We need a six-rotor spraying and spreading drone for our dealers, who sell to rice and orchard growers and to small contractors. It's the 16-litre class: 15 kg of liquid or granules, 300 a year. One person should open it by the field without tools, and change between spraying and spreading there too. Growers already own six-cell 16 Ah packs (210 x 95 x 70 mm, 2.5 kg each), and it flies on two in series, 44.4 V. I want six minutes in the air even if the tank stays full, 2 l/min of spray in fine drops of 0.1 to 0.2 mm, and 8 kg/min of 4 mm fertiliser over a strip at least 3 m wide.

It travels on a pickup in a case 900 x 900 mm and 950 mm high inside. Open, keep it within 2.6 m across the rotor tips, so it can lift off from a farm track. Two people carry it, so under 20 kg without packs and load, and under 40 kg at take-off. If one motor quits with a full tank it must come down under power, not drop. It has to take a full-tank landing at 0.5 m/s. Everything gets spray drift and fertiliser dust, and is wiped down rather than hosed.

Dealers do the repairs with hand tools, so a bent leg or a broken arm must come off by itself. We're a small drone works: nobody here does hand lay-up, and our moulding press stops at parts 400 mm long.

The designer's answer:

**What has to be lifted**

I budget 16.3 kg for the aircraft with its spreader, 5 kg for the packs and 15 kg of load: 36.3 kg, or 356 N. Six rotors carry 59 N each in hover. I want more than twice that at full throttle, for gusts, so each drive must reach about 140 N.

Would four or eight rotors do better? Four in a 2.6 m circle could be 1.06 m across, but a folding blade would then be over 500 mm long, too big for our press, and one dead motor drops the aircraft. Eight need two more arms, whose motors, controllers and tubes alone weigh 2 x 0.87 = 1.7 kg. With six, the rotor opposite a dead one can idle while four carry 356 / 4 = 89 N each, within their 140 N.

The motors stand 775 mm from the centre and from each other. With 744 mm propellers the tips clear by 31 mm and the span is 1,550 + 744 = 2,294 mm. Each propeller is two moulded PA6-GF30 blades, 360 mm long, pivoted on an aluminium hub. They fit the press and fold for the case.

A drive takes about 18 A, 800 W, at 3,100 rpm, where it lifts 63 N, a little more than hover needs. At 85% efficiency that is 2.1 N m, against 2.5 N m rated and 5 N m peak for a 120 KV outrunner. Its two bearings are sealed.

**Folding six arms into a 900 mm case**

The hinges sit 266 mm from the centre and from each other, but each arm is 509 mm from pivot to motor. Swung sideways far enough to fit the case, the arms would run into one another. Folded up, they would stand about 1.2 m high. So they fold down, with the pivot at the bottom of the hinge. Thrust then presses the arm's flange against its bracket, and the latch only has to hold the arm's weight.

At full thrust the moment about the pivot is 140 x 0.509 = 71 N m. The flange bears 48 mm above the pivot, so stop and pivot each see about 1.5 kN. The arm is a 40 x 36 mm carbon tube. Where it leaves the sleeve the moment is 140 x 0.441 = 62 N m, and with a section modulus of 2,160 mm³ that is 29 MPa.

For the latch I weigh a screwed collar against an over-centre lever. A collar's thread collects fertiliser and takes several turns, six times over. The lever closes in one push and shows from a distance whether it is shut. Its noses press a steel strike on a rubber pad and rest 16° past centre. I estimate 200 N shut, against 160 N from the heaviest arm at rest. From 200 / 160 = 1.25 g, as in a landing, the arm leaves its stop, so what the lever and pins then hold has to be worked out. Two lips stop a thumb from prising the link up.

**A flat body that carries the arms**

A moulded shell would be 448 mm across the flats, over the press limit. Two routed 3 mm phenolic laminate plates, 54 mm apart, make a stiff box without lay-up. A full-thrust arm puts about 78 N m into its bracket, or 1.4 kN in each plate. Six M3 screws share that at 230 N each, 25 MPa on the laminate. The brackets are sawn from one aluminium profile and milled. Loose walls stand in slots between the plates.

The two packs side by side need a circle of 291 mm, so the battery deck is 296 mm. It lifts off with six screws and uncovers the power board and flight controller; the regulator board lies further out, under the top plate. Both boards are varnished, and foam seals the deck.

**Tank, legs and cradle**

The tank is about 545 mm long with its filler snout, too large for the press, so it is rotationally moulded in HDPE. It holds about 25 litres to the brim and is filled by weight. The snout puts the filler behind the body, clear of the packs.

Four bent 20 x 2 mm aluminium legs also hold the cradle, whose side rails carry the tank. Standing full, each leg takes 89 N at a reach of 192 mm, 17 N m. That is about 46 MPa at the section through its set-screw hole. Each leg is held by pinch screws and one set screw.

The folded arms hang 560 mm below the belly. On 500 mm legs the aircraft would stand on its pods, and whoever opens it would have to hold up all 16.3 kg while the arms swing out. So the legs stand 580 mm tall, and the pods hang 580 - 560 = 20 mm above the ground. The length sits above the bend, where it adds no reach, and the folded pods pass the legs with about 20 mm to spare. The spreader's guard clears the ground by 101 mm; the shorter legs would leave it 21 mm and need a flat place to land.

**One outlet for two jobs**

The tank's threaded outlet takes either the spreader's union nut or a spray cap, both turned by hand. While the spreader is on, the cap stays on its hose in a clip under the rear rail. Two hook-and-loop straps hold the spreader's lead to the cradle, because cable ties would have to be cut and renewed at every change.

For spray I prefer spinning cups to pressure nozzles, because speed sets the drop size and the pump needs little pressure. A rigid boom of that reach would not fit the case, so each cup hangs on a folding lance under a side arm, 1,550 mm from the other. At 1 l/min and 8,000 rpm, flinging the liquid off a 69 mm cup takes 0.0167 x 838 x 0.0345² = 0.017 N m. The motor is rated at 0.028 N m. A bought 5 l/min diaphragm pump feeds both.

The spreader's 192 mm disc turns at 1,100 rpm. At 8 kg/min it needs 0.133 x 115 x 0.096² = 0.14 N m, against 0.2 N m rated. The feed bore is 40 mm, ten grains wide, so they do not arch. A column of granules up to 365 mm high puts about 5 N on the gate, which at a friction of 0.5 drags with 0.15 N m. The servo and its 48:18 gears have 1.3 N m for that, and 90° of gate takes 240° of the servo's 270°.

**Making 300 a year**

Each pod is two die-cast A380 halves, 1,800 of each a year. The lower one carries the fins that cool the speed controller. As castings, both halves need draft and even walls. The spreader's ASA shells are injection moulded, also with draft. Most other blocks and round pieces are milled or turned from 6061 or acetal. Screws are stainless, and the milled and turned aluminium is anodised against fertiliser.

**Wires and hoses**

Six drives and the payload draw 112 A in hover. Power and throttle leads run inside each arm, in braid and through a rubber bush at the hinge, with slack for folding. The nozzle hoses run up the rear legs and along the side arms. The drives have no fuses, because a blown one would cost a rotor. The payload and the flight controller have one each, so a payload short leaves the controller running.

**Building and repairing it**

Legs, rails, pump and tank come first, then the body floor with its brackets and boards. Arms, lances and spreader follow, then walls, top plate and battery deck, and the propellers last. A dealer frees an arm by its latch, one pivot bolt, its plugs under the deck and the tie on its leads. The two side arms also have a hose to release and a plug on the regulator board, for which the top plate may have to come off. A leg comes out after two pinch screws and a set screw; the rear two also have a hose tie to cut.

**Check against the brief**

- Load, 15 kg: met for liquid; missed for granules, which all go in only if the aircraft is tipped forward to fill it. Take-off mass: met by budget, 36.3 kg. Empty: met by budget, 16.3 kg. Both would still hold with 2 kg more, and the first aircraft is to be weighed.
- Packs: met for size, two side by side under four straps. Their plugs must suit the deck's keyed 8 mm sockets, and they must give 380 A for seconds; I have still to ask you about both.
- Span: met, 2,294 mm. Case: met with the present legs and filler, about 740 x 780 x 845 mm folded; to be checked again with the new ones.
- Six minutes full: met by calculation, 16 Ah x 0.8 / 112 A = 6.9 min; to be confirmed in flight.
- Spray, 2 l/min: met by pump and motors. Drop size: to be tested.
- Spreading, 8 kg/min: the disc motor has the torque; the flow down to the last litres is to be tested. Width of 3 m: to be tested.
- One motor out: the thrust is there, but heading will not hold. Each of the four needs 2.1 x 89 / 63 = 3.0 N m, over the rated 2.5, so how long they can stand the heat must be calculated. To be tested.
- Landing full at 0.5 m/s: to be tested. I expect the legs to begin to yield near 0.8 m/s, so the margin is small. That is with four feet down together; two touching first must be calculated too, and may call for a thicker tube.
- Opening without tools: met. By one person: met once two have set it down on a flat place, because the folded aircraft stands on its feet, with its pods 20 mm clear of the ground, while the arms swing out. Changing jobs without tools: met. The nut, the plugs and the two straps on the spreader's lead go by hand.
- Drift and dust: to be tested. The bay sheds spray but is not watertight.
- Repair with hand tools: met for the legs and four arms; missed for the two side arms, which may need the top plate off too. Each lance's lead needs a second plug, within reach under the battery deck; its place among the other leads there has to be worked out.
- Press limit: met, the longest injection-moulded part is 360 mm. No lay-up: met.
- 300 a year: not shown; it needs a count of machining and assembly hours.

Some weak spots stay open. Folded, the pods clear the ground by only 20 mm, so the aircraft needs a flat place to be set down and opened; on a bump it would stand on a pod. The legs must grow, for which the case has 950 - 845 = 105 mm of height left. The hopper floor behind the outlet falls at only 23°, so I expect the last 2 to 4 litres of granules to need the shaking of flight. If they stay behind even then, that floor must be steeper. Pouring alone probably gets 5 to 7 litres of granules in; for more, the aircraft is tipped forward. Nobody should have to hold it up half full, so the filler must be changed until 15 kg run in with the aircraft level. It has to be tried with fertiliser, and may cost room in the case. Pulling a battery plug is the only isolator; whether you want a switch as well is for you to say.

The model that follows still has the old legs, filler and lance leads. I will not release the drone to your dealers before all three are changed, the points above settled, the legs and the filler tried, and the tests in the list passed.

design.py (build123d, millimetres) builds the pieces and their assembly, and ends with product, the parts list, where each made piece names the folder of its shop programs. Its other words: bodies: what moves as one, the first standing still; joins: how the copies of a body hold; joints: a tree, each at 0 in the pose drawn; stops: copies that meet at the end of a range; couples: gears, screws, belts and cables; order: each copy with the way it comes from, and how far; show: about six seconds of the product at work; carries: the load of its use; yearly: how many are made in a year; spec: the ratings, loads, sizes and flows of such a product; drives: what moves each axis; tools: tool points with their payload; balances: it walks, flies, swims or balances; harnesses: wires and cables with their ends, holds and runs, cut to length. Part 1 of 4:

FILE: design.py
"""Six-rotor spraying and spreading drone, 16 litre class, in spreading form and without its two flight packs."""

import math
from functools import cache

from build123d import *


# Layout
ARM_Z = 610  # the folded pods hang 20 above the ground
ROTOR_R = 775
HINGE_R = 272  # stop face of the arm hinges
ARM_ANGLES = (0, 60, 120, 180, 240, 300)
PROP_ANGLES = (98, 173, 12, 71, 154, 33)
NOZZLE_ARMS = (0, 3)
CLEAR = {3: 3.4, 4: 4.5, 6: 6.6, 12: 12.2}  # ISO 273, medium; 12 is a panel socket
PITCH = {3: 0.5, 4: 0.7, 5: 0.8, 6: 1, 12: 1, 14: 1.5}
SINK_D = 6.8  # for ISO 10642 M3
WAVE_T = 0.5  # DIN 137 washers, pressed flat

# Body
PLATE_T = 3
BODY_H = 54  # between the plates
FLOOR_Z, ROOF_Z = ARM_Z - BODY_H / 2, ARM_Z + BODY_H / 2
BELLY_Z, DECK_Z = FLOOR_Z - PLATE_T, ROOF_Z + PLATE_T
PLATE_APOTHEM, CORNER_R, CORNER_W = 224, 252, 58
WALL_R, WALL_L, TAB_L, TAB_X, TAB_SPAN = 218.5, 194, 30, 48, BODY_H + 2 * PLATE_T - 0.4
OPENING_D, HATCH_D, HATCH_T, HATCH_SCREW_R = 250, 296, 4, 140
HATCH_GASKET_T, HATCH_GAP, PRESS_NUT_HOLE = 2, 1.4, 4.2
HATCH_Z = DECK_Z + HATCH_GAP
STANDOFF_D, STANDOFF_TAP, WALL_POST_R, HATCH_POST_R = 6, 9, 210, 135
STRAP_W, STRAP_T, STRAP_SPAN, STRAP_X, STRAP_Y, STRAP_H = 20, 1.5, 94, 53, 55, 80
CHANNEL_W, CHANNEL_DEPTH = 24, 1.7  # the straps pass above the gasket, in channels that drain to the rim
SOCKET_D, SOCKET_Y, SOCKET_XS, SOCKET_UP, SOCKET_DOWN = 12, 185, (51, 25, -25, -51), 20, 17
CONTACT_D, SHROUD_D, SHROUD_BORE, SOCKET_THREAD, PACK_KEYS = 8, 16, 13, 7, {"A": 2, "B": 3}
GROMMET_D, PAYLOAD_SOCKETS, PAYLOAD_SOCKET_L, TIE_MOUNT_R = 12, [(180, 75), (-180, -75)], 13, 135
PUSH_PULL_DEPTH, M12_DEPTH = 10, 9  # for the pump's 12 mm push-pull plug and the spreader's M12 plug, IEC 61076-2-101
LAMP_SLOT_X, LAMP_SLOT, WALL_LEAD_X = 30, (24, 10), 86
AERIAL_X, AERIAL_Y, AERIAL_L, AERIAL_STUD = 77, 205, 190, 9

# Arm hinge, from the middle of its stop face
BRACKET_L, BRACKET_W, BRACKET_WALL, BRACKET_GAP = 82, 48, 2.5, 31
BRACKET_SCREWS = [(x, y) for x in (-26, -51, -76) for y in (-19.5, 19.5)]
BRACKET_POCKET_X, BRACKET_POCKET_DEPTH = -14, 1.3  # blind, to keep spray out
PIVOT_X, PIVOT_Z, KNUCKLE_R, KNUCKLE_W, BUSH_D = -6, -21, 6, 28.8, 7
PIVOT_SHOULDER, PIVOT_THREAD = 45, 10  # both bushes run on the ground shoulder, and the thread passes through the lock nut's ring
LINK_X, LEVER_X, LATCH_Z, LINK_T, LATCH_W, LATCH_HOLE = -12.5, 19.5, 33, 10, 23, 4.1
LATCH_GAP = LINK_T + 0.4
FLANGE_T, LUG_TOP, SLEEVE_D, SLEEVE_L, SLEEVE_FLOOR, SLEEVE_WAY = 8, 41.5, 46, 62, 4, 28
PINCH_XS, PINCH_Z, PINCH_SEAT, SLIT_W, SLIT_SAW_D, SLIT_SAW_AT = (26, 55), -27, 5, 1.5, 40, (30, -38)
CROSS_X, CROSS_SEAT = 35, 22.6  # the cross screws' tips pin the tube against turning; the pinch screws clamp it
NOSE_X, NOSE_Z, NOSE_R = -8.4, 2.4, 3.5  # shut, the lever's nose lies 16 degrees past centre, behind a rise of 0.34
LIP_X, LIP_GAP = 10, 11.4  # the lug's two lips hook over the noses, so that a thumb cannot prise the link up
STRIKE_Z, STRIKE_W, STRIKE_T, LUG_GROOVE_W = 34, 10.6, 0.8, 11
LATCH_PAD_T, LATCH_SQUEEZE = 4, 0.8  # about 200 N once the pins' play is taken up, against 160 N from the heaviest arm
LATCH_PAD_WINDOW = (16.5, 4.5)  # room for the squeezed rubber, which the groove's walls shut in
STRIKE_X = LEVER_X + NOSE_X - NOSE_R - STRIKE_T
LUG_GROOVE_X = STRIKE_X - LATCH_PAD_T + LATCH_SQUEEZE
TAIL_ARM, TAIL_ANGLE, TAIL_R = 5, 160, 2  # the link's tail stops it when open
TUBE_D, TUBE_WALL = 40, 2

# Drive pod, from where the motor's axis meets the arm's
POD_R, POD_H, POD_WALL, POD_SPLIT, POD_NOSE, POD_NOSE_W = 45, 16, 2.5, 0.8, 60, 48
POD_GASKET_T, POD_STOP_D = 2, 5.6  # the bosses meet through the gasket and leave it squeezed by a fifth
POD_TAIL, POD_SEAT, CLAMP_R, CLAMP_EAR_H, FIN_Z, FIN_PITCH = -108, -50, 23, 7, -22, 6
CLAMP_EAR_L, CLAMP_EAR_Y = 17.5, 31
CLAMP_HEEL_W, CLAMP_HEEL_GAP = 2, 0.1  # the heels meet once the tube is gripped, so that the screws cannot bend the ears
CLAMP_SCREWS = [(x, y) for x in (-103, -95) for y in (-26.5, 26.5)]
BOWL_SCREWS = [(29, -26), (29, 26)]
POD_PIN_X, POD_PIN_Z, DRAIN_X, DRAIN_D, PHASE_X = -76, 24, -142, 8, 27
FORK_SCREW_X, FORK_SEAT = 15, -22.5
LENS_W, LENS_Z, LENS_T, LENS_FLANGE_T = 32, -13, 1.6, 1.2  # sunk in the nose, which hangs lowest when folded
ESC_FLOOR, ESC_LEAD_Z, ESC_INPUT_X, ESC_OUTPUT_X, ESC_PHASES = POD_WALL - POD_H, -5, -24, -2, (-14, 15, -5)
TUBE_L = ROTOR_R + POD_SEAT - HINGE_R - SLEEVE_FLOOR
MOTOR_D, MOTOR_H, MOTOR_PCD, MOTOR_BEARINGS = 86, 41, 40, (3, 25)
HUB_PCD, HUB_D, HUB_FOOT, HUB_BAR, HUB_W, HUB_POST_L, HUB_POST_R, HUB_SCREW_X = 34, 42, 3, 9.5, 20, 22, 2, 7
BLADE_X, BLADE_ROOT_W, BLADE_ROOT_T, BLADE_WASHER_T, BLADE_PIN_D = 26, 28, 6.5, 0.5, 6
BLADE_BUSH_D, BLADE_BUSH_L = 12, 6  # a blade pulls 2.7 kN at full speed: 34 MPa on the bush, 70 MPa at the edge of its hole
BLADE_PIN_L, BLADE_PIN_THREAD = 14, 6
SPRING_D, SPRING_BORE, SPRING_T, SPRING_FREE, SPRING_FITTED = 12.5, 6.2, 0.35, 0.8, 0.55  # DIN 2093 C, 135 N as fitted
BLADE_STACK = BLADE_ROOT_T + 2 * BLADE_WASHER_T
HUB_H = HUB_BAR + BLADE_STACK + SPRING_FITTED
BLADE_PIN_PILOT = HUB_BAR + BLADE_PIN_L - HUB_H - PLATE_T
BLADE_ROWS = [  # from the pivot: station, leading edge, trailing edge, pitch, thickness, rise
    (11, 13, -13, 0, 6.2, 0), (20, 13, -16, 4, 5.8, 0.4), (32, 15, -25, 11, 5.1, 1.6), (50, 18, -37, 17, 4.5, 3.4), (75, 22, -44, 18, 4.4, 4.4),
    (110, 23, -43, 16, 4.2, 4.4), (150, 22, -39, 13.5, 4, 4), (195, 20, -34, 11.5, 3.6, 3.5), (240, 17, -29, 10, 3.2, 3),
    (280, 14, -25, 8.5, 2.8, 2.6), (312, 11, -21, 7.5, 2.4, 2.3), (334, 8, -18, 7, 2, 2.1), (346, 1, -15, 7, 1.6, 2)]

# Landing gear
LEG_X, LEG_Y, LEG_D, LEG_WALL, LEG_KNEE_Z, LEG_BEND_R, LEG_SPLAY, FOOT_R = 150, 160, 20, 2, 210, 80, 50, 11.5
LEG_UPPER, LEG_TANGENT = BELLY_Z - LEG_KNEE_Z, LEG_BEND_R * math.tan(math.radians(LEG_SPLAY / 2))
LEG_LOWER = (LEG_KNEE_Z - LEG_BEND_R * math.sin(math.radians(LEG_SPLAY)) - FOOT_R) / math.cos(math.radians(LEG_SPLAY))
COLLAR_D, COLLAR_LUG, COLLAR_LUG_W, COLLAR_SCREW_X = 26, 23, 12, 18.5
LEG_SOCKET_H, LEG_FLANGE_T, LEG_PINCH_Z = 32, 6, -24
LEG_SOCKET_SCREWS = [(-1, -18), (-1, 18), (-19, 0)]
RAIL_Z, RAIL_D, RAIL_WALL, RAIL_END, RAIL_BOLT, CLAMP_H, CLAMP_ARM = 353, 16, 1, 16.5, 33, 21, 42
REAR_RAIL_WALL = 3  # bears the pump's bolts and the clip's thread
LEAD_STRAP_W, LEAD_STRAP_R, LEAD_STRAP_X = 8, 3.5, RAIL_D / 2 + 2.5  # hold the spreader's lead to the rails, and open by hand
LEG_PIN_HOLE, LEG_PIN_X, LEG_PIN_L = 4.1, -16, 8  # a set screw enters each leg and fixes the cradle's height and the foot's heading

# Tank
TANK_Z, TANK_TOP, TANK_WALL = RAIL_Z + RAIL_D / 2, 573, 2.6  # it lies on the side rails
TANK_X, TANK_Y, TANK_NOTCH_X, TANK_NOTCH_Y = 163, 162, 136, 146
TANK_STEP_Z, TANK_RELIEF_L = RAIL_Z + CLAMP_H / 2 + 1, 68  # clear of the rail clamps and cable ties
LEG_SEAT_GAP, LEG_SEAT_ZS, LEG_SEAT_H, LEG_SEAT_RAMP = 0.4, (396, 492), 18, 12  # two bosses in each corner stand snug against the leg
TANK_PAD_SIZE, TANK_PAD_T, TANK_PADS = (30, 50), 10, [(x, y) for x in (-133, 133) for y in (-100, 100)]  # press it on the rails with 300 N
FILLER_Y, FILLER_Z, FILLER_D, FILLER_H, SNOUT_W = 315, 542, 105, 25, 136
SNOUT_ROOT_Y, SNOUT_FLOOR_Z, SNOUT_SLOPE = 145, 379, 30
OUTLET_Y, OUTLET_Z, OUTLET_D, NECK_WASTE = -56, 272, 59, 6
HOPPER_X, HOPPER_Y, HOPPER_CORNER, HOPPER_TOP, HOPPER_FOOT = 140, 147, 40, TANK_STEP_Z + 1.5, 290  # the floor falls from the rails to the outlet
NECK_PITCH, NECK_RIDGE, NECK_GROOVE, NECK_PLAY, NECK_RELIEF, NECK_RELIEF_W = 5, 1.5, 2.5, 0.6, 7, 4  # both necks' threads
NECK_FLANKS = [(-0.3, 2.2), (NECK_RIDGE, 1)]  # the ridge: height over the neck, width
NECK_SLACK = 0.34  # the gasket pushes a cap or nut this far, on to the thread's flank
CAP_D, CAP_H, CAP_T, GASKET_T, GASKET_SEATED = 115, 27, 2.5, 2, 1.6
VENT_D = 5

# The outlet takes the spreader's union nut or the spray cap; both from their gasket's seat
UNION_R, UNION_TOP, UNION_FLANGE_T, UNION_FOOT, UNION_BORE = 34.5, 19, 4, -9, OUTLET_D + NECK_PLAY
FLUTE_D, FLUTE_R, FLUTE_COUNT = 10, 38.5, 12
UNION_OUTSIDE = [(29, UNION_FOOT), (UNION_R, -UNION_FLANGE_T), (UNION_R, UNION_TOP)]
SPRAY_BOSS_Z, SPRAY_WELL_Z = -14, -4
SPRAY_CAP_OUTSIDE = [(11, SPRAY_BOSS_Z), (11, UNION_FOOT), *UNION_OUTSIDE]
SPRAY_CAP_INSIDE = [(UNION_BORE / 2, UNION_TOP), (UNION_BORE / 2, 0), (23, 0), (12.5, SPRAY_WELL_Z)]
PARK_X, PARK_Y, PARK_Z = 41, 146, 306  # while the spreader is on, the spray cap stays on its hose, in a clip under the rear rail
CLIP_X, CLIP_W, CLIP_WALL, CLIP_MOUTH, CLIP_STEM = 77, 12, 2.4, 25, 5

# Pump and its bracket
PUMP_Y, PUMP_Z, PUMP_FOOT, PUMP_PORT_X, PUMP_PORT_Y = 215, 304, 37, -12, 36
PUMP_SCREWS = [(x, y) for x in (35, 95) for y in (-22, 22)]
PUMP_TABS, PUMP_TAB_W, PUMP_SHEET_T = (35, 95), 20, 3
TEE_Y, TEE_H, TEE_ARM, ELBOW_Y, ELBOW_H, STRAINER_D, STRAINER_L, METER_L = 204, 12, 21, 19, 28, 28, 44, 50
PUMP_BRACKET_Z, PUMP_BRACKET_Y, PUMP_TAB_H = PUMP_Z + PUMP_FOOT, LEG_Y + RAIL_D / 2, 20
PUMP_BRACKET_PLAN = [(-24, 7, 3), (PUMP_TABS[1] + PUMP_TAB_W / 2, 7), (PUMP_TABS[1] + PUMP_TAB_W / 2, 78, 5), (22, 78, 5), (22, 46, 3), (-24, 46, 3)]
PUMP_BRACKET_HOLES = [(x, y + PUMP_Y - PUMP_BRACKET_Y) for x, y in PUMP_SCREWS] + [(PUMP_PORT_X, TEE_Y - PUMP_BRACKET_Y)]

# Nozzle hinge, from its pivot; atomiser, from the underside of its housing
NOZZLE_PIVOT_Z, FORK_R, FORK_W, FORK_GAP, FORK_ROOF, FORK_FLANGE_T, TONGUE_T = -57, 9, 22, 11, 11, 4, 10
DROP_D, DROP_TOP, DROP_L, DROP_BOLT, DROP_SOCKET_D, DROP_SHOULDER, DROP_GRIP, LEAD_HOLE_Z = 20, -22, 193, 11, 24, -12, 20, -18.5
ATOMISER_D, ATOMISER_H, ATOMISER_BASE_D, ATOMISER_BASE_T, ATOMISER_PCD, BARB_SEAT, BARB_H = 60, 91, 72, 5.5, 49, 34, 26
ATOMISER_Z = DROP_TOP - DROP_L + DROP_GRIP - ATOMISER_H
CUP_D, CUP_FOOT_D, CUP_RIM_Z, CUP_Z, CUP_FLOOR = 69, 40, -7, -32, 2
CAN_D, CAN_L, CAN_SHAFT_D, CAN_SCREW_Y = 35.8, 50, 3.175, 12.5  # 540 motor
CAN_Z, WELL_D, WELL_FLOOR = -13, 40, 7.3  # the motor stands in a well inside the cup
CAN_TAB, CAN_TAB_Z, WELL_Z = 0.33 * CAN_D, CAN_Z + CAN_L + 3.5, CAN_Z - WELL_FLOOR
WELL_BORE = [(CAN_D / 2 + 0.9, 0), (CAN_D / 2 + 0.4, -0.5), (CAN_D / 2 + 0.4, CAN_Z)]
LEAD_HOLE_D, VALVE_SEAT_D, LANCE_PLUG = 5.5, 9, (-72, 0, -33)  # the atomiser's lead unplugs under the pod
KNUCKLE_BORE = [(DROP_D / 2 + 0.55, DROP_TOP - DROP_GRIP), (DROP_D / 2 + 0.05, DROP_TOP - DROP_GRIP + 0.5), (DROP_D / 2 + 0.05, DROP_TOP), (8, DROP_TOP)]
HOUSING_OUTSIDE = [(DROP_SOCKET_D / 2, ATOMISER_H), (DROP_SOCKET_D / 2, 50), (ATOMISER_D / 2, 32), (ATOMISER_D / 2, 0)]
HOUSING_MOTOR_BORE = [(CAN_D / 2 + 0.9, 0), (CAN_D / 2 + 0.4, 0.5), (CAN_D / 2 + 0.4, 40), (8, 50)]
HOUSING_TUBE_BORE = [(DROP_D / 2 + 0.55, ATOMISER_H), (DROP_D / 2 + 0.05, ATOMISER_H - 0.5), (DROP_D / 2 + 0.05, ATOMISER_H - DROP_GRIP), (8, ATOMISER_H - DROP_GRIP)]
HOUSING_GROOVES, HOUSING_GROOVE = (6, 14), (2, 1)
SPINDLE_TOP, SPINDLE_SEAT, SPINDLE_TIP = WELL_Z - 0.5, CUP_Z + CUP_FLOOR, CUP_Z - 4
SPINDLE_D, SPINDLE_BORE, SPINDLE_SOCKET, SPINDLE_SCREW_Z = 10, 3.2, 6, -23.6
CUP_OUTSIDE = [(CUP_FOOT_D / 2, CUP_Z), (CUP_D / 2, CUP_RIM_Z - 4), (CUP_D / 2, CUP_RIM_Z)]
CUP_INSIDE = [(CUP_D / 2 - 0.8, CUP_RIM_Z), (CUP_D / 2 - 1.8, CUP_RIM_Z - 4), (CUP_FOOT_D / 2 - 0.4, CUP_Z + CUP_FLOOR)]
SHAFT_SEAL_D, SHAFT_SEAL_T, SHAFT_SEAL_SEAT = 8, 2, 6.6
BASE_BORES, PASSAGE_SEAT = [(13, 4.6), (SHAFT_SEAL_D, SHAFT_SEAL_SEAT), (3.7, WELL_FLOOR + 1)], (8.2, 1.2)  # motor's boss, seal and shaft; the liquid's O-ring

# Spreader, from the underside of its drum
SPREADER_Z, FEED_Y, FEED_D, FEED_SCREW_Z = 158, 62, 52, 61
FEED_BORE = 40  # ten grains of 4 mm wide, so that they do not arch
FEED_SCREW_WAYS, FEED_TAP = [(-1, 0, 0), (0, 1, 0), (1, 0, 0)], (FEED_D - FEED_BORE) / 2
DRUM_R, DRUM_H, DRUM_WALL, DRUM_FLANGE_R, DRUM_EAR_X, TOWER_R, TOWER_H = 101, 54, 2.5, 110, 106, 26, 110
GATE_PLATE_Z, GATE_T, GATE_R, GATE_BOSS_R, GATE_PLATE_R, SHEET_T = 40, 5, 88, 92, 97, 2
GATE_Z = GATE_PLATE_Z + SHEET_T
FEED_END = GATE_Z + GATE_T + 0.5
GATE_PORT_D, GATE_LEAD_IN = FEED_BORE + 1, 1
GEAR_MODULE, GATE_TEETH, PINION_TEETH, PINION_T, BACKLASH = 1.5, 48, 18, 4.5, 0.2
SERVO_Y, SERVO_Z, SERVO_SPLINE_TOP = -GEAR_MODULE * (GATE_TEETH + PINION_TEETH) / 2, 29.5, 15.4
SERVO_SCREWS = [(x, y) for x in (-34.85, 14.65) for y in (-5, 5)]  # standard servo, 49.5 x 10
DISC_MOTOR_Z, DISC_MOTOR_D, DISC_MOTOR_L, GEARBOX_L, DISC_MOTOR_PCD = 6, 35.8, 83.5, 26.5, 28
DISC_TAB_Z = DISC_MOTOR_Z + DISC_MOTOR_L + 3
THROAT_R, THROAT_Z, MOTOR_PAD_R, CLINCH_D = 44, -18, 21, 7.1
MOTOR_CUP_H, MOTOR_CUP_BORE, MOTOR_CUP_DRAFT = 15, 36.6, 0.3  # round the 36 mm gearbox; the funnel's four ribs run into it at its full height
DISC_D, DISC_Z, DISC_HUB_H, DISC_SEAT_D, DISC_FLAT, SET_SCREW_Z = 192, -42, 12, 10, 4, -7
GUARD_Z, GUARD_R = -57, 108
FEED_SEAT = OUTLET_Z - GASKET_SEATED - SPREADER_Z
FEED_FLANGE_Z = FEED_SEAT - UNION_FLANGE_T
FEED_OUTSIDE = [(FEED_D / 2 - 0.55, FEED_END), (FEED_D / 2 - 0.05, FEED_END + 0.5), (FEED_D / 2 - 0.05, FEED_FLANGE_Z), (OUTLET_D / 2, FEED_FLANGE_Z), (OUTLET_D / 2, FEED_SEAT)]
FEED_INSIDE = [(23, FEED_SEAT), (FEED_BORE / 2, FEED_SEAT - 5), (FEED_BORE / 2, FEED_END)]
UNION_INSIDE = [(UNION_BORE / 2, UNION_TOP), (UNION_BORE / 2, -UNION_FLANGE_T), (FEED_D / 2 + 0.2, -UNION_FLANGE_T), (FEED_D / 2 + 0.2, UNION_FOOT)]
FUNNEL_INSIDE = [(84, GATE_PLATE_Z), (72, 2), (THROAT_R, THROAT_Z)]  # 35 degrees at its flattest, so that granules slide
PINION_Z = GATE_Z + 0.2
PINION_SOCKET = SERVO_Z + SERVO_SPLINE_TOP - PINION_Z
DISC_SHAFT_D, DISC_SHOULDER, DISC_SHAFT_END = 16, DISC_Z + DISC_HUB_H, DISC_Z + 0.3
DISC_DISH, DISC_TAP, DISC_SOCKET_Z, SPLINE_D, SPLINE_ROOT_D, SPLINE_PLAY = 4, 11, -15, 5.9, 5.4, 0.04
DISC_SHAFT_OUTSIDE = [(DISC_SEAT_D / 2 - 0.55, DISC_SHAFT_END), (DISC_SEAT_D / 2 - 0.05, DISC_SHAFT_END + 0.5), (DISC_SEAT_D / 2 - 0.05, DISC_SHOULDER), (DISC_SHAFT_D / 2, DISC_SHOULDER), (DISC_SHAFT_D / 2, -1)]

# Antennas
MAST_X, MAST_D, MAST_L, MAST_BASE_H, SEAT_H, PUCK_D, PUCK_H = 219, 6, 168, 32, 15, 80, 18
MAST_BORE, MAST_SOCKET, SEAT_SOCKET = 6.1, 16, 12
MAST_BASE_OUTSIDE = [(5, MAST_BASE_H), (7.5, 22), (7.5, 3), (12.5, 3), (12.5, 0)]
SEAT_OUTSIDE = [(5, 0), (5, 5), (20, SEAT_H - 3), (20, SEAT_H)]

# Electronics
BOARD_T, POST_H, TRAY_POST_H, PAD_T = 1.6, 10, 15, 3
BOARD_Z = FLOOR_Z + POST_H
BATTERY_PAD, BATTERY_HOLE = (12, 38), 8
VOLTS, HOVER_AMPS, RATED_AMPS, PHASE_AMPS = 44.4, 18, 24, 31  # two six-cell packs in series; one drive with a full tank, and at its rated torque
PAYLOAD_AMPS, MODULE_AMPS = 3.3, 0.3
BATTERY_AMPS = 6 * RATED_AMPS + PAYLOAD_AMPS + MODULE_AMPS
TRAY_Z = BOARD_Z + BOARD_T + TRAY_POST_H
POWER_BOARD_APOTHEM, POWER_BOARD_HOLES = 66, [(x, y) for x in (-38, 38) for y in (-22, 22)]
REGULATOR_Y, REGULATOR_SIZE, REGULATOR_HOLES = -160, (112, 76), [(x, y) for x in (-51, 51) for y in (-33, 33)]
CONTROLLER_SIZE, CONTROLLER_Z = (64, 44, 16), TRAY_Z + PLATE_T + PAD_T
CONTROLLER_PORTS = {  # JST GH sockets: x, y, the way they face, pins
    "M1": (32, 0, 0, 2), "M2": (32, 11, 0, 2), "M3": (-32, 11, 180, 2), "M4": (-32, 0, 180, 2), "M5": (-32, -11, 180, 2), "M6": (32, -11, 0, 2),
    "GNSS1": (24, -22, 270, 4), "GNSS2": (-24, -22, 270, 4), "POWER": (9, -22, 270, 5), "PAYLOAD": (-8, -22, 270, 6),
    "LAMP": (0, 22, 90, 4), "FLOW": (20, 22, 90, 3), "RADIO": (-20, 22, 90, 3)}
MODULE_AT, MODULE_SIZE, RECEIVER_AT, RECEIVER_SIZE = (150, -52), (40, 28, 14), (-125, 62), (46, 28, 13)

UP, DOWN = (0, 0, 1), (0, 0, -1)
ON_FLOOR = (Align.CENTER, Align.CENTER, Align.MIN)
CUT = Mode.SUBTRACT


def polar(r, angle):
    return r * math.cos(math.radians(angle)), r * math.sin(math.radians(angle))


def ring(r, count, start=0):
    return [polar(r, start + 360 * k / count) for k in range(count)]


def outline(*corners):
    """A face through corners (x, y), or (x, y, radius) where one is rounded."""
    runs = []
    for before, corner, after in zip(corners[-1:] + corners[:-1], corners, corners[1:] + corners[:1]):
        at = Vector(*corner[:2])
        if len(corner) == 2:
            runs.append([at])
            continue
        back, on = (Vector(*before[:2]) - at).normalized(), (Vector(*after[:2]) - at).normalized()
        half, r = math.acos(back.dot(on)) / 2, corner[2]
        runs.append([at + back * (r / math.tan(half)), at + (back + on).normalized() * (r / math.sin(half) - r), at + on * (r / math.tan(half))])
    return closed(runs)


def belt(*circles):
    """The face inside a belt laid anticlockwise round circles (x, y, radius)."""
    leave = [math.degrees(math.atan2(b[1] - a[1], b[0] - a[0]) - math.acos((a[2] - b[2]) / math.dist(a[:2], b[:2]))) for a, b in zip(circles, circles[1:] + circles[:1])]
    return closed([[Vector(x, y) + Vector(*polar(r, on + (off - on) % 360 * f)) for f in (0, 0.5, 1)] for (x, y, r), on, off in zip(circles, leave[-1:] + leave[:-1], leave)])


def closed(runs):
    """Points and three-point arcs, joined by lines into a face that looks up."""
    edges = []
    for run, following in zip(runs, runs[1:] + runs[:1]):
        edges += [Edge.make_three_point_arc(*run)] if len(run) == 3 else []
        edges += [Edge.make_line(run[-1], following[0])] if (run[-1] - following[0]).length > 1e-6 else []
    face = Face(Wire(edges))
    return face if face.normal_at().Z > 0 else -face


def half_section(*corners):
    """An outline in (radius, z), to be revolved."""
    return Plane.XZ * outline(*corners)


def rod(d, start, way, length, mode=Mode.ADD):
    """A round boss or bore on the part being built."""
    with Locations(Plane(start, z_dir=way)):
        Cylinder(d / 2, length, align=ON_FLOOR, mode=mode)


def drafted(d0, d1, start, way, length, mode=Mode.ADD):
    """A tapered boss or cored hole on the part being built."""
    with Locations(Plane(start, z_dir=way)):
        Cone(d0 / 2, d1 / 2, length, align=ON_FLOOR, mode=mode)


def tooth_gap(teeth):
    """One gap of a 20 degree involute gear, about +x."""
    pitch_r, angle = GEAR_MODULE * teeth / 2, math.radians(20)
    base, root, top = pitch_r * math.cos(angle), pitch_r - 1.25 * GEAR_MODULE, pitch_r + 1.2 * GEAR_MODULE
    involute = lambda a: math.tan(a) - a
    half = lambda r: math.degrees((math.pi * GEAR_MODULE / 2 + BACKLASH) / (2 * pitch_r) - involute(angle) + involute(math.acos(min(base / r, 1))))
    radii = [max(base, root) + (top - max(base, root)) * k / 5 for k in range(6)]
    flanks = [[Vector(*polar(r, side * half(r))) for r in radii] for side in (-1, 1)]
    feet = [Vector(*polar(root, side * half(root))) for side in (-1, 1)]
    edges = [*map(Edge.make_spline, flanks), Edge.make_line(flanks[0][-1], flanks[1][-1]), Edge.make_line(*feet)]
    return Face(Wire(edges + [Edge.make_line(foot, flank[0]) for foot, flank in zip(feet, flanks) if root < base]))


STANDOFFS = ring(WALL_POST_R, 6, 30) + ring(HATCH_POST_R, 4, 45)
HATCH_SCREWS, FLUTES, AERIALS = ring(HATCH_SCREW_R, 6), ring(FLUTE_R, FLUTE_COUNT), [(AERIAL_X, AERIAL_Y), (-AERIAL_X, AERIAL_Y)]
MOTOR_SCREWS = ring(MOTOR_PCD / 2, 4, 45)
HUB_SCREWS = [polar(HUB_PCD / 2, a) for a in (60, 120, 240, 300)]
ATOMISER_SCREWS, CAN_SCREWS = ring(ATOMISER_PCD / 2, 3), ring(CAN_SCREW_Y, 2, 90)
GATE_BOSSES = ring(GATE_BOSS_R, 4, 45)
DISC_MOTOR_SCREWS = ring(DISC_MOTOR_PCD / 2, 4, 45)
BOARD_POSTS = POWER_BOARD_HOLES + [(x, y + REGULATOR_Y) for x, y in REGULATOR_HOLES]
LEG_CORNERS = [(LEG_X, LEG_Y), (-LEG_X, LEG_Y), (-LEG_X, -LEG_Y), (LEG_X, -LEG_Y)]
LEG_SOCKETS = [Pos(x, y) * Rot(0, 0, a) for (x, y), a in zip(LEG_CORNERS, (30, 150, 210, 330))]


# ---------------------------------------------------------------- body

def body_plan():
    """The outline of both body plates, with the wall slots and the holes for brackets and standoffs."""
    with BuildSketch() as plan:
        RegularPolygon(PLATE_APOTHEM, 6, major_radius=False)
        with PolarLocations(CORNER_R - 20, 6):
            Rectangle(40, CORNER_W)
        RegularPolygon(CORNER_R, 6, major_radius=False, rotation=30, mode=Mode.INTERSECT)
        fillet(plan.vertices(), 4)
        with PolarLocations(WALL_R, 6, 30), Locations((0, -TAB_X), (0, TAB_X)):
            SlotCenterToCenter(TAB_L, PLATE_T + 0.2, rotation=90, mode=CUT)
        with PolarLocations(HINGE_R, 6), Locations(*BRACKET_SCREWS):
            Circle(CLEAR[3] / 2, mode=CUT)
        with Locations(*STANDOFFS):
            Circle(CLEAR[3] / 2, mode=CUT)
    return plan.sketch


def make_bottom_plate():
    with BuildPart() as plate:
        extrude(body_plan(), PLATE_T)
        with Locations(*BOARD_POSTS):
            Hole(CLEAR[3] / 2)
        with Locations(*LEG_SOCKETS), Locations(*LEG_SOCKET_SCREWS):
            Hole(CLEAR[4] / 2)
        with Locations(*PAYLOAD_SOCKETS):
            Hole(CLEAR[12] / 2)
        with Locations(*AERIALS):
            Hole(CLEAR[6] / 2)
    return plate.part


def make_top_plate():
    with BuildPart() as plate:
        extrude(body_plan(), PLATE_T)
        Hole(OPENING_D / 2)
        with Locations((0, 0, PLATE_T)):
            with PolarLocations(HINGE_R, 6), Locations(*BRACKET_SCREWS):
                CounterSinkHole(CLEAR[3] / 2, SINK_D / 2, counter_sink_angle=90)
            with Locations(*STANDOFFS):
                CounterSinkHole(CLEAR[3] / 2, SINK_D / 2, counter_sink_angle=90)
        with Locations((-MAST_X, 0), (MAST_X, 0)):
            Hole(CLEAR[4] / 2)
        with Locations(*[(x, SOCKET_Y) for x in SOCKET_XS]):
            Hole(CLEAR[12] / 2)
        with Locations(*HATCH_SCREWS):
            Hole(PRESS_NUT_HOLE / 2)
    return plate.part


def make_battery_deck():
    with BuildPart() as deck:
        with BuildSketch():
            Circle(HATCH_D / 2)
            with GridLocations(2 * STRAP_X, 2 * STRAP_Y, 2, 2), GridLocations(STRAP_SPAN, 0, 2, 1):
                SlotCenterToCenter(STRAP_W, 3.2, rotation=90, mode=CUT)
        extrude(amount=HATCH_T)
        with GridLocations(0, 2 * STRAP_Y, 1, 2):
            Box(HATCH_D, CHANNEL_W, CHANNEL_DEPTH, align=ON_FLOOR, mode=CUT)
        with Locations((0, 0, HATCH_T)), Locations(*HATCH_SCREWS):
            CounterSinkHole(CLEAR[3] / 2, SINK_D / 2, counter_sink_angle=90)
    return deck.part


def make_deck_gasket():
    """A whole disc of closed-cell foam: it seals the hatch's rim and closes the strap slots from below."""
    with BuildPart() as gasket:
        rod(HATCH_D - 1, (0, 0, 0), UP, HATCH_GASKET_T)
        with Locations(*HATCH_SCREWS):
            Hole(CLEAR[3] / 2)
    return gasket.part


def make_side_wall():
    with BuildPart() as wall:
        with BuildSketch():
            Rectangle(WALL_L, BODY_H)
            with GridLocations(2 * TAB_X, 0, 2, 1):
                Rectangle(TAB_L, TAB_SPAN)
                with GridLocations(TAB_L + 2.4, BODY_H, 2, 2):  # cutter reliefs at the tabs' roots
                    Circle(CLEAR[3] / 2, mode=CUT)
        extrude(amount=PLATE_T)
    return wall.part


def make_rear_wall():
    with BuildPart() as wall:
        add(make_side_wall())
        with BuildSketch(), Locations((LAMP_SLOT_X, 0)):  # for the status lamp's lead
            SlotOverall(*LAMP_SLOT)
        extrude(amount=PLATE_T, mode=CUT)
    return wall.part


def make_antenna_wall():
    with BuildPart() as wall:
        add(make_side_wall())
        with Locations((WALL_LEAD_X, 0)):  # for a satellite antenna's lead
            Hole(CLEAR[4] / 2)
    return wall.part


def make_slot_seal():
    """Closes the rear wall's slot from inside, round the lamp's lead."""
    with BuildPart() as seal:
        with BuildSketch():
            RectangleRounded(LAMP_SLOT[0] + 12, LAMP_SLOT[1] + 12, 4)
            Circle(2, mode=CUT)
        extrude(amount=HATCH_GASKET_T)
    return seal.part


def make_standoff():
    with BuildPart() as post:
        rod(STANDOFF_D, (0, 0, 0), UP, BODY_H)
        rod(3, (0, 0, 0), UP, STANDOFF_TAP, CUT)
        rod(3, (0, 0, BODY_H), DOWN, STANDOFF_TAP, CUT)
        rod(2.5, (0, 0, 0), UP, STANDOFF_TAP + 2, CUT)
        rod(2.5, (0, 0, BODY_H), DOWN, STANDOFF_TAP + 2, CUT)
    return post.part


def make_controller_tray():
    with BuildPart() as tray:
        with BuildSketch():
            RectangleRounded(88, 56, 6)
        extrude(amount=PLATE_T)
        with Locations(*POWER_BOARD_HOLES):
            Hole(CLEAR[3] / 2)
    return tray.part


def make_damping_pad():
    with BuildPart() as pad:
        with BuildSketch():
            RectangleRounded(60, 40, 4)
            RectangleRounded(36, 18, 4, mode=CUT)
        extrude(amount=PAD_T)
    return pad.part


def make_power_board():
    with BuildPart() as board:
        with BuildSketch():
            RegularPolygon(POWER_BOARD_APOTHEM, 12, major_radius=False, rotation=15)
        extrude(amount=BOARD_T)
        with Locations(*POWER_BOARD_HOLES):
            Hole(1.6)
        with Locations((0, BATTERY_PAD[1])), GridLocations(2 * BATTERY_PAD[0], 0, 2, 1):
            Hole(BATTERY_HOLE / 2)
    return board.part


def make_regulator_board():
    with BuildPart() as board:
        Box(*REGULATOR_SIZE, BOARD_T, align=ON_FLOOR)
        with Locations(*REGULATOR_HOLES):
            Hole(1.6)
    return board.part


# ---------------------------------------------------------------- arm hinge

def bracket_section():
    """The extruded profile: a box with a screw rail in each corner and two ribs for the latch's ears."""
    y, z, inner, gap, ear = BRACKET_W / 2, BODY_H / 2, BRACKET_W / 2 - BRACKET_WALL, BRACKET_GAP / 2, LATCH_Z + 6
    outside = [(y, -z, 0.5), (y, z, 0.5), (LATCH_W / 2, z), (LATCH_W / 2, ear), (LATCH_GAP / 2, ear), (LATCH_GAP / 2, z)]
    inside = [(gap, BRACKET_WALL - z, 0.5), (gap, -16, 0.5), (inner, -16, 0.5), (inner, 20, 0.5), (gap, 20, 0.5), (gap, z - BRACKET_WALL, 0.5)]
    return [side + [(-c[0], *c[1:]) for c in side[::-1]] for side in (outside, inside)]


def make_hinge_bracket():
    z, (outside, inside) = BODY_H / 2, bracket_section()
    with BuildPart() as bracket:
        with BuildSketch(Plane.YZ):
            add(outline(*outside))
            add(outline(*inside), mode=CUT)
        extrude(amount=-BRACKET_L)
        with BuildSketch(Plane.XZ):  # side view: ear, rounded cheek and windows
            add(outline((-BRACKET_L, -z), (0, -z, KNUCKLE_R + 0.5), (0, z), (LINK_X + 5.5, z), (LINK_X + 5.5, LATCH_Z + 5, 5), (LINK_X - 5.5, LATCH_Z + 5, 5), (LINK_X - 5.5, z), (-BRACKET_L, z)))
            with Locations((-46, 2), (-67, 2)):  # inside the walls
                RectangleRounded(16, 30, 3.5, mode=CUT)
        extrude(amount=BRACKET_W, both=True, mode=Mode.INTERSECT)
        with BuildSketch(Plane.XZ.offset(BRACKET_W / 2), Plane.XZ.offset(-BRACKET_W / 2)), Locations((BRACKET_POCKET_X, 2)):
            RectangleRounded(10, 30, 3.5)
        extrude(amount=BRACKET_POCKET_DEPTH, both=True, mode=CUT)
        with BuildSketch(), Locations((-52, 0)):
            RectangleRounded(44, 27, 6)
        extrude(amount=BODY_H, both=True, mode=CUT)
        with BuildSketch(Plane.XY.offset(-z)):  # room for the sleeve's knuckle
            RectangleRounded(34, BRACKET_GAP, 3.5)
        extrude(amount=6, mode=CUT)
        with Locations(*BRACKET_SCREWS):
            Hole(1.5)
        rod(5.1, (PIVOT_X, -BRACKET_W, PIVOT_Z), (0, 1, 0), 2 * BRACKET_W, CUT)
        rod(LATCH_HOLE, (LINK_X, -BRACKET_W, LATCH_Z), (0, 1, 0), 2 * BRACKET_W, CUT)
    return bracket.part


def make_arm_sleeve():
    y, z, r = BRACKET_W / 2, BODY_H / 2, SLEEVE_D / 2
    with BuildPart() as sleeve:
        with BuildSketch(Plane.YZ.offset(FLANGE_T)) as barrel:
            Circle(r)
            with Locations((0, PINCH_Z + 4)):
                Rectangle(14, 16)
            fillet([v for v in barrel.vertices() if -r < v.Y < -r / 2], 9.5)
        extrude(amount=SLEEVE_L - FLANGE_T)
        with BuildSketch(Plane.XZ):  # the keel is cut away but for two pinch lugs
            for x0, x1 in ((FLANGE_T, PINCH_XS[0] - 4.5), (PINCH_XS[0] + 4.5, PINCH_XS[1] - 4.5), (PINCH_XS[1] + 4.5, SLEEVE_L + 12)):
                add(outline((x0, -40), (x1, -40), (x1, -r - 0.5, 3.3), (x0, -r - 0.5, 3.3)))
        extrude(amount=y, both=True, mode=CUT)
        with BuildSketch(Plane.YZ):  # stop flange with the latch lug
            add(outline((-y, -z, 2), (y, -z, 2), (y, z, 2), (LATCH_W / 2, z, 5.5), (LATCH_W / 2, LUG_TOP), (-LATCH_W / 2, LUG_TOP), (-LATCH_W / 2, z, 5.5), (-y, z, 2)))
        extrude(amount=FLANGE_T)
        with BuildSketch(Plane.YZ), Locations((0, (LUG_TOP + STRIKE_Z) / 2)):  # lips
            Rectangle(LATCH_W, LUG_TOP - STRIKE_Z)
            Rectangle(LIP_GAP, LUG_TOP - STRIKE_Z, mode=CUT)
        extrude(amount=LIP_X)
        with BuildSketch(Plane.YZ.offset(LUG_GROOVE_X)), Locations((0, STRIKE_Z)):  # for the pad and its strike
            Rectangle(BRACKET_W, LUG_GROOVE_W)
        extrude(amount=LIP_X, mode=CUT)
        with BuildSketch(Plane.XZ):
            add(outline((0, -z), (0, PIVOT_Z + KNUCKLE_R), (PIVOT_X - KNUCKLE_R, PIVOT_Z + KNUCKLE_R, KNUCKLE_R), (PIVOT_X - KNUCKLE_R, -z, KNUCKLE_R)))
        extrude(amount=KNUCKLE_W / 2, both=True)
        rod(TUBE_D + 0.05, (SLEEVE_FLOOR, 0, 0), (1, 0, 0), SLEEVE_L, CUT)
        drafted(TUBE_D + 1.05, TUBE_D - 0.95, (SLEEVE_L, 0, 0), (-1, 0, 0), 1, CUT)
        rod(SLEEVE_WAY, (0, 0, 0), (1, 0, 0), SLEEVE_FLOOR, CUT)  # cable way
        rod(BUSH_D, (PIVOT_X, -y, PIVOT_Z), (0, 1, 0), BRACKET_W, CUT)
        rod(4, (CROSS_X, -y, 0), (0, 1, 0), BRACKET_W, CUT)
        for side in (-1, 1):
            rod(10, (CROSS_X, side * CROSS_SEAT, 0), (0, side, 0), 2, CUT)
        for x in PINCH_XS:
            rod(3, (x, 0, PINCH_Z), (0, 1, 0), y, CUT)
            rod(CLEAR[3], (x, 0, PINCH_Z), (0, -1, 0), y, CUT)
            rod(6, (x, -PINCH_SEAT, PINCH_Z), (0, -1, 0), y, CUT)
        with BuildSketch(Plane.XZ), Locations((SLIT_SAW_AT[0] + SLEEVE_L / 2, SLIT_SAW_AT[1])):
            SlotCenterToCenter(SLEEVE_L, SLIT_SAW_D)
        extrude(amount=SLIT_W / 2, both=True, mode=CUT)
    return sleeve.part


def make_latch_link():
    """The link that arches over the sleeve's lug, about its pin in the bracket."""
    span, lug = LEVER_X - LINK_X, FLANGE_T / 2 - LINK_X
    with BuildPart() as link:
        with BuildSketch():
            add(belt((0, 0, 5), (span, 0, 5), (lug + 1, 8, 13)))
            add(belt((0, 0, 4.5), (*polar(TAIL_ARM, TAIL_ANGLE), TAIL_R)))
            with Locations((lug + 0.5, -5)):
                SlotCenterToCenter(20, 12, rotation=90, mode=CUT)
        extrude(amount=LINK_T / 2, both=True)
        with Locations((0, 0), (span, 0)):
            Hole(LATCH_HOLE / 2)
    return link.part


def make_latch_lever():
    """The forked lever, about its pin in the link; its heel lies on the sleeve."""
    heel = SLEEVE_D / 2 - LATCH_Z
    with BuildPart() as lever:
        with BuildSketch():
            add(outline((NOSE_X - NOSE_R, NOSE_Z + NOSE_R, NOSE_R), (NOSE_X - NOSE_R, -0.2, NOSE_R), (13, heel, 2), (20, heel, 2),
                        (31, 5, 6), (42, 9.5, 1), (42, 12.5, 1), (30, 11, 3), (21, NOSE_Z + NOSE_R, 6)))
        extrude(amount=LATCH_W / 2, both=True)
        with BuildSketch(Plane.XZ), Locations((-5, 0)):
            RectangleRounded(36, LATCH_GAP, 3.3)
        extrude(amount=20, both=True, mode=CUT)
        Hole(LATCH_HOLE / 2)
    return lever.part


def make_latch_pad():
    """The latch's spring: a frame of 70 Shore A rubber in the lug's groove."""
    with BuildPart() as pad:
        with BuildSketch():
            Rectangle(LATCH_W, STRIKE_W)
            RectangleRounded(*LATCH_PAD_WINDOW, 1.5, mode=CUT)
        extrude(amount=LATCH_PAD_T)
    return pad.part


def make_latch_strike():
    """The hard face of the pad, on which the lever's noses slide."""
    with BuildPart() as strike:
        with BuildSketch():
            RectangleRounded(LATCH_W, STRIKE_W, 1)
        extrude(amount=STRIKE_T)
    return strike.part


def make_arm_tube():
    motor = TUBE_L - POD_SEAT
    with BuildPart() as tube:
        rod(TUBE_D, (0, 0, 0), (1, 0, 0), TUBE_L)
        rod(TUBE_D - 2 * TUBE_WALL, (0, 0, 0), (1, 0, 0), TUBE_L, CUT)
        rod(4.2, (CROSS_X - SLEEVE_FLOOR, -TUBE_D, 0), (0, 1, 0), 2 * TUBE_D, CUT)
        rod(4.2, (motor + POD_PIN_X, 0, 0), UP, TUBE_D, CUT)
        rod(DRAIN_D, (motor + DRAIN_X, 0, 0), DOWN, TUBE_D, CUT)  # drain, and way out for an atomiser's lead
    return tube.part


# ---------------------------------------------------------------- drive pod

def pod_plan(inset, z):
    with BuildSketch(Plane.XY.offset(z)) as plan:
        add(belt((0, 0, POD_R - inset), (POD_SEAT, 19, 8 - inset), (POD_SEAT, -19, 8 - inset)))
        with Locations((POD_NOSE / 2, 0)):
            RectangleRounded(POD_NOSE - 2 * inset, POD_NOSE_W - 2 * inset, 5 - inset)
        fillet([v for v in plan.vertices() if 25 < v.X < POD_R and abs(v.Y) > 1], 6 + inset)
    return plan.sketch.face()


def pod_block(x0, x1, half_width, height, side, taper=2):
    """A drafted block that stands on the pod's parting."""
    with BuildPart() as block:
        with BuildSketch(Plane((0, 0, side * POD_SPLIT), (1, 0, 0), (0, 0, side))), Locations(((x0 + x1) / 2, 0)):
            Rectangle(x1 - x0, 2 * half_width)
        extrude(amount=height - POD_SPLIT, taper=taper)
    return block.part


def pod_barrel(r, x0, x1, side, taper=2):
    """Half a cylinder along the arm, its ends drafted."""
    with BuildPart() as barrel:
        rod(2 * r, (x0 - 1, 0, 0), (1, 0, 0), x1 - x0 + 2)
        add(pod_block(x0, x1, r + 5, r + 1, side, taper), mode=Mode.INTERSECT)
    return barrel.part


def pod_bowl(side, inset, height, edge=0):
    """The pod's drafted bowl, or the room in it; the upper one slopes down over the lamp."""
    with BuildPart() as bowl:
        steps = [(inset, POD_SPLIT), (inset + 0.7, height - edge)] + [(inset + 0.7 + edge, height)] * bool(edge)
        loft([pod_plan(i, side * z) for i, z in steps], ruled=True)
        if side > 0:
            extrude(Plane.XZ * outline((POD_R - 2, height + 1), (POD_NOSE + 3, height - 10), (POD_NOSE + 3, height + 1)), POD_R, both=True, mode=CUT)
    return bowl.part


def pod_half(side, *ribs):
    """What both castings share: bowl, tube seat, clamp ears with their heels, and screw bosses."""
    with BuildPart() as half:
        add(pod_bowl(side, 0, POD_H, 1.5))
        add(pod_barrel(CLAMP_R, POD_TAIL, POD_SEAT + 3.5, side))
        add(pod_block(POD_TAIL, POD_TAIL + CLAMP_EAR_L, CLAMP_EAR_Y, CLAMP_EAR_H, side))
        with BuildSketch(Plane((POD_TAIL + CLAMP_EAR_L / 2, 0, side * POD_SPLIT), (1, 0, 0), (0, 0, -side))), GridLocations(0, 2 * CLAMP_EAR_Y - CLAMP_HEEL_W, 1, 2):
            Rectangle(CLAMP_EAR_L, CLAMP_HEEL_W)
        extrude(amount=POD_SPLIT - CLAMP_HEEL_GAP / 2, taper=10)
        for rib in ribs:
            add(rib)
        add(pod_bowl(side, POD_WALL, POD_H - POD_WALL), mode=CUT)
        add(pod_barrel(TUBE_D / 2, POD_TAIL - 5, POD_SEAT + 0.7, side), mode=CUT)
        for x, y in BOWL_SCREWS:
            drafted(7.5, 9, (x, y, side * POD_SPLIT), (0, 0, side), POD_H - POD_WALL)
            drafted(POD_STOP_D, POD_STOP_D + 0.2, (x, y, 0), (0, 0, side), POD_SPLIT)
    return half.part


def motor_mount_casting():
    ribs = [pod_block(x - 1.4, x + 1.4, 25.5, 19, 1, 1.5) for x in range(-86, -60, FIN_PITCH)]
    with BuildPart() as casting:
        add(pod_half(1, *ribs, pod_block(POD_TAIL + 18, POD_SEAT - 2, 6, POD_PIN_Z, 1)))
        with BuildSketch(Plane.XY.offset(POD_H - POD_WALL - 1)), Locations((PHASE_X, 0)):  # for the motor's leads
            SlotOverall(20, 11, rotation=90)
        extrude(amount=POD_WALL + 2, taper=4, mode=CUT)
    return casting.part


def make_motor_mount():
    with BuildPart() as mount:
        add(motor_mount_casting())
        with Locations(*CLAMP_SCREWS):
            Hole(CLEAR[3] / 2)
        with Locations(*MOTOR_SCREWS):
            Hole(CLEAR[4] / 2)
        with Locations((POD_PIN_X, 0)):
            Hole(2)
        for x, y in BOWL_SCREWS:
            rod(3, (x, y, 0), UP, 10, CUT)
            rod(2.5, (x, y, 0), UP, 12, CUT)
    return mount.part


def heat_sink_casting():
    with BuildPart() as fins:
        loft([pod_plan(1.2, 3 - POD_H), pod_plan(2.5, FIN_Z)], ruled=True)
        with BuildSketch(Plane.XZ):
            for x in range(-42, 22, FIN_PITCH):
                add(outline((x - 1.4, -10), (x - 0.8, FIN_Z - 1), (x + 0.8, FIN_Z - 1), (x + 1.4, -10)))
        extrude(amount=POD_R, both=True, mode=Mode.INTERSECT)
    rings = [pod_barrel(CLAMP_R + 3, x - 1.5, x + 1.5, -1, 1.5) for x in range(-86, -60, FIN_PITCH)]
    with BuildPart() as casting:
        add(pod_half(-1, fins.part, *rings))
        for x in (-FORK_SCREW_X, FORK_SCREW_X):
            drafted(7, 7.6, (x, 0, FORK_SEAT), UP, 7)
        extrude(Plane.YZ.offset(POD_NOSE - 5) * lens_outline(1), 6, mode=CUT)
    return casting.part


def make_heat_sink():
    with BuildPart() as sink:
        add(heat_sink_casting())
        with Locations(*CLAMP_SCREWS):
            Hole(1.5)
        with Locations(*BOWL_SCREWS):
            Hole(CLEAR[3] / 2)
        with Locations((-FORK_SCREW_X, 0), (FORK_SCREW_X, 0)):
            Hole(2)
    return sink.part

def lens_outline(top, rim=0):
    half, lean = LENS_W / 2 + rim, (top - LENS_Z) * math.tan(math.radians(3))
    return outline((-half, LENS_Z), (half, LENS_Z), (half + lean, top), (-half - lean, top))


def make_lamp_lens():
    with BuildPart() as lens:
        extrude(lens_outline(-POD_SPLIT), LENS_T)
        extrude(lens_outline(-POD_SPLIT, 1.5), -LENS_FLANGE_T)
        for x in (-10, 0, 10):
            drafted(9, 5, (x, (LENS_Z - POD_SPLIT) / 2, LENS_T), UP, 0.6)
    return lens.part


def make_pod_gasket():
    with BuildPart() as gasket:
        with BuildSketch():
            add(pod_plan(0, 0))
            add(pod_plan(POD_WALL + 0.5, 0), mode=CUT)
            for x, y in BOWL_SCREWS:
                with Locations(Location((x, y, 0), math.degrees(math.atan2(y, x)))):
                    add(outline((-5.5, -5.5, 5.5), (4.5, -5.5), (4.5, 5.5), (-5.5, 5.5, 5.5)))
            with Locations(*BOWL_SCREWS):
                Circle(POD_STOP_D / 2 + 0.3, mode=CUT)
            with Locations((POD_SEAT - 5, 0)):
                Rectangle(20, TUBE_D + 0.2, mode=CUT)
        extrude(amount=POD_GASKET_T)
    return gasket.part


# ---------------------------------------------------------------- propeller

def make_propeller_hub():
    with BuildPart() as hub:
        with BuildSketch() as foot:
            Circle(HUB_D / 2)
            SlotCenterToCenter(2 * BLADE_X, HUB_W)
            fillet([v for v in foot.vertices() if 1 < abs(v.X) < HUB_D / 2 and abs(v.Y) > 1], 5.5)
        extrude(amount=HUB_FOOT)
        with BuildSketch():
            SlotCenterToCenter(2 * BLADE_X, HUB_W)
        extrude(amount=HUB_BAR)
        with BuildSketch():  # the post carries the top plate and stops the folded blades
            RectangleRounded(HUB_POST_L, HUB_W, HUB_POST_R)
        extrude(amount=HUB_H)
        with Locations(*HUB_SCREWS):
            Hole(CLEAR[3] / 2)
        with Locations((0, 0, HUB_BAR)), GridLocations(2 * BLADE_X, 0, 2, 1):  # hub and plate hold each shoulder in double shear
            CounterBoreHole(2.5, BLADE_PIN_D / 2, BLADE_PIN_PILOT)
        with GridLocations(2 * HUB_SCREW_X, 0, 2, 1):
            Hole(1.5)
        Hole(3)  # on the motor's pilot
    return hub.part


def make_hub_plate():
    with BuildPart() as plate:
        with BuildSketch():
            SlotCenterToCenter(2 * BLADE_X, HUB_W)
        extrude(amount=PLATE_T)
        with GridLocations(2 * BLADE_X, 0, 2, 1):
            Hole(BLADE_PIN_D / 2)
        with GridLocations(2 * HUB_SCREW_X, 0, 2, 1):
            Hole(CLEAR[3] / 2)
    return plate.part


def blade_line(row, hand, side):
    """Points from leading to trailing edge on the upper skin (side 1), the camber line (0) or the lower skin (-1)."""
    station, lead, trail, pitch, thick, rise = row
    land, points = 0.9, []
    for f, full in ((0, 0), (0.06, 0.5), (0.16, 0.85), (0.32, 1), (0.55, 0.82), (0.8, 0.4), (1, 0)):
        y = lead + (trail - lead) * f
        camber = 0.2 * max(lead - trail - BLADE_ROOT_W, 0) * f * (1 - f)
        points.append(Vector(station, hand * y, rise + y * math.tan(math.radians(pitch)) + camber + side * (land + (thick - land) * full) / 2))
    return points


def blade_curve(points):
    return Edge.make_spline(points, parameters=[abs(p.Y - points[0].Y) / abs(points[-1].Y - points[0].Y) for p in points])


def make_blade_ccw():
    """Blades are weighed and paired within 0.2 g."""
    sections, r = [], BLADE_ROOT_W / 2
    for row in BLADE_ROWS:
        upper, lower = blade_line(row, 1, 1), blade_line(row, 1, -1)
        sections.append(Face(Wire([blade_curve(upper), Edge.make_line(upper[-1], lower[-1]), blade_curve(lower[::-1]), Edge.make_line(lower[0], upper[0])])))
    with BuildPart() as blade:
        loft(sections)
        with BuildSketch():
            add(outline((-r, -r, r), (13, -r, 1), (13, r, 1), (-r, r, r)))
        extrude(amount=BLADE_ROOT_T / 2, both=True)
        Hole(BLADE_BUSH_D / 2)
    return blade.part


def make_blade_cw():
    with BuildPart() as blade:
        mirror(make_blade_ccw(), Plane.XZ)
    return blade.part


# ---------------------------------------------------------------- landing gear

def pinch_screw_hole(z):
    rod(4, (COLLAR_SCREW_X, 0, z), (0, 1, 0), COLLAR_LUG_W, CUT)
    rod(CLEAR[4], (COLLAR_SCREW_X, 0, z), (0, -1, 0), COLLAR_LUG_W, CUT)


def collar_plan():
    """A collar round a leg, with the lug for its pinch screw."""
    with BuildSketch() as plan:
        Circle(COLLAR_D / 2)
        add(outline((0, -COLLAR_LUG_W / 2), (COLLAR_LUG, -COLLAR_LUG_W / 2, 1), (COLLAR_LUG, COLLAR_LUG_W / 2, 1), (0, COLLAR_LUG_W / 2)))
        fillet([v for v in plan.vertices() if 0 < v.X < COLLAR_D / 2], 5.3)
    return plan.sketch


def make_leg_socket():
    with BuildPart() as socket:
        extrude(collar_plan(), -LEG_SOCKET_H)
        (x0, y0), (x1, y1), (x2, y2) = LEG_SOCKET_SCREWS
        extrude(belt((x0, y0, 5), (COLLAR_LUG - 1, -6, 1), (COLLAR_LUG - 1, 6, 1), (x1, y1, 5), (x2, y2, 5)), -LEG_FLANGE_T)
        Hole(LEG_D / 2 + 0.025)
        drafted(LEG_D + 1.05, LEG_D - 0.95, (0, 0, -LEG_SOCKET_H), UP, 1, CUT)
        with Locations(*LEG_SOCKET_SCREWS):
            Hole(2)
        pinch_screw_hole(LEG_PINCH_Z)
        with Locations((COLLAR_LUG, 0)):
            Box(2 * COLLAR_LUG, SLIT_W, 3 * LEG_SOCKET_H, mode=CUT)
    return socket.part


def make_rail_clamp():
    with BuildPart() as clamp:
        with BuildSketch() as plan:
            add(collar_plan())
            with PolarLocations(CLAMP_ARM / 2, 2, 135, 180):
                Rectangle(CLAMP_ARM, CLAMP_H)
            fillet([v for v in plan.vertices() if v.X < 5 and math.hypot(v.X, v.Y) < CLAMP_H], 5.3)
        extrude(amount=CLAMP_H / 2, both=True)
        Hole(LEG_D / 2 + 0.025)
        drafted(LEG_D + 1.05, LEG_D - 0.95, (0, 0, -CLAMP_H / 2), UP, 1, CUT)
        for angle in (135, 225):
            along, across = Vector(*polar(1, angle)), Vector(*polar(1, angle + 90))
            rod(RAIL_D + 0.25, along * (RAIL_END - 0.3), along, CLAMP_ARM, CUT)
            rod(CLEAR[3], along * RAIL_BOLT - across * 12, across, 24, CUT)
        pinch_screw_hole(0)
        rod(4, (0, 0, 0), (-1, 0, 0), CLAMP_H, CUT)
        with Locations((COLLAR_LUG, 0)):
            Box(2 * COLLAR_LUG, SLIT_W, 2 * CLAMP_H, mode=CUT)
    return clamp.part


def make_leg():
    corner, (out, down) = -LEG_UPPER - LEG_TANGENT, polar(LEG_TANGENT + LEG_LOWER, LEG_SPLAY - 90)
    with BuildPart() as leg:
        with BuildLine(mode=Mode.PRIVATE) as centre:
            FilletPolyline((0, 0), (0, corner), (out, corner + down), radius=LEG_BEND_R)
        with BuildSketch():
            Circle(LEG_D / 2)
            Circle(LEG_D / 2 - LEG_WALL, mode=CUT)
        sweep(path=Plane.XZ * centre.wire())
        rod(LEG_PIN_HOLE, (0, 0, RAIL_Z - BELLY_Z), (-1, 0, 0), LEG_D, CUT)
    return leg.part


def cradle_rail(half_span, wall=RAIL_WALL, holes=(), threads=()):
    with BuildPart() as rail:
        with BuildSketch(Plane.YZ):
            Circle(RAIL_D / 2)
            Circle(RAIL_D / 2 - wall, mode=CUT)
        extrude(amount=half_span - RAIL_END, both=True)
        for x, d in [(RAIL_BOLT - half_span, CLEAR[3]), (half_span - RAIL_BOLT, CLEAR[3]), *holes]:
            rod(d, (x, -RAIL_D, 0), (0, 1, 0), 2 * RAIL_D, CUT)
        for x in threads:
            rod(3, (x, 0, 0), (0, -1, 0), RAIL_D, CUT)
    return rail.part


def make_front_rail():
    return cradle_rail(LEG_X)


def make_rear_rail():
    return cradle_rail(LEG_X, REAR_RAIL_WALL, [(x, CLEAR[4]) for x in PUMP_TABS], [CLIP_X])


def make_side_rail():
    return cradle_rail(LEG_Y)


# ---------------------------------------------------------------- tank and pump

def helix(r, z, turns, section, mode):
    """Winds a section (height over r, width) right-handed up the part being built."""
    corners = [(r + h, -w / 2) for h, w in section] + [(r + h, w / 2) for h, w in section[::-1]]
    turn = Solid.sweep(half_section(*corners), Wire([Edge.make_helix(NECK_PITCH, NECK_PITCH, r)]), is_frenet=True)
    for k in range(turns):
        add(Pos(0, 0, z + k * NECK_PITCH) * Rot(0, 0, 90) * turn, mode=mode)
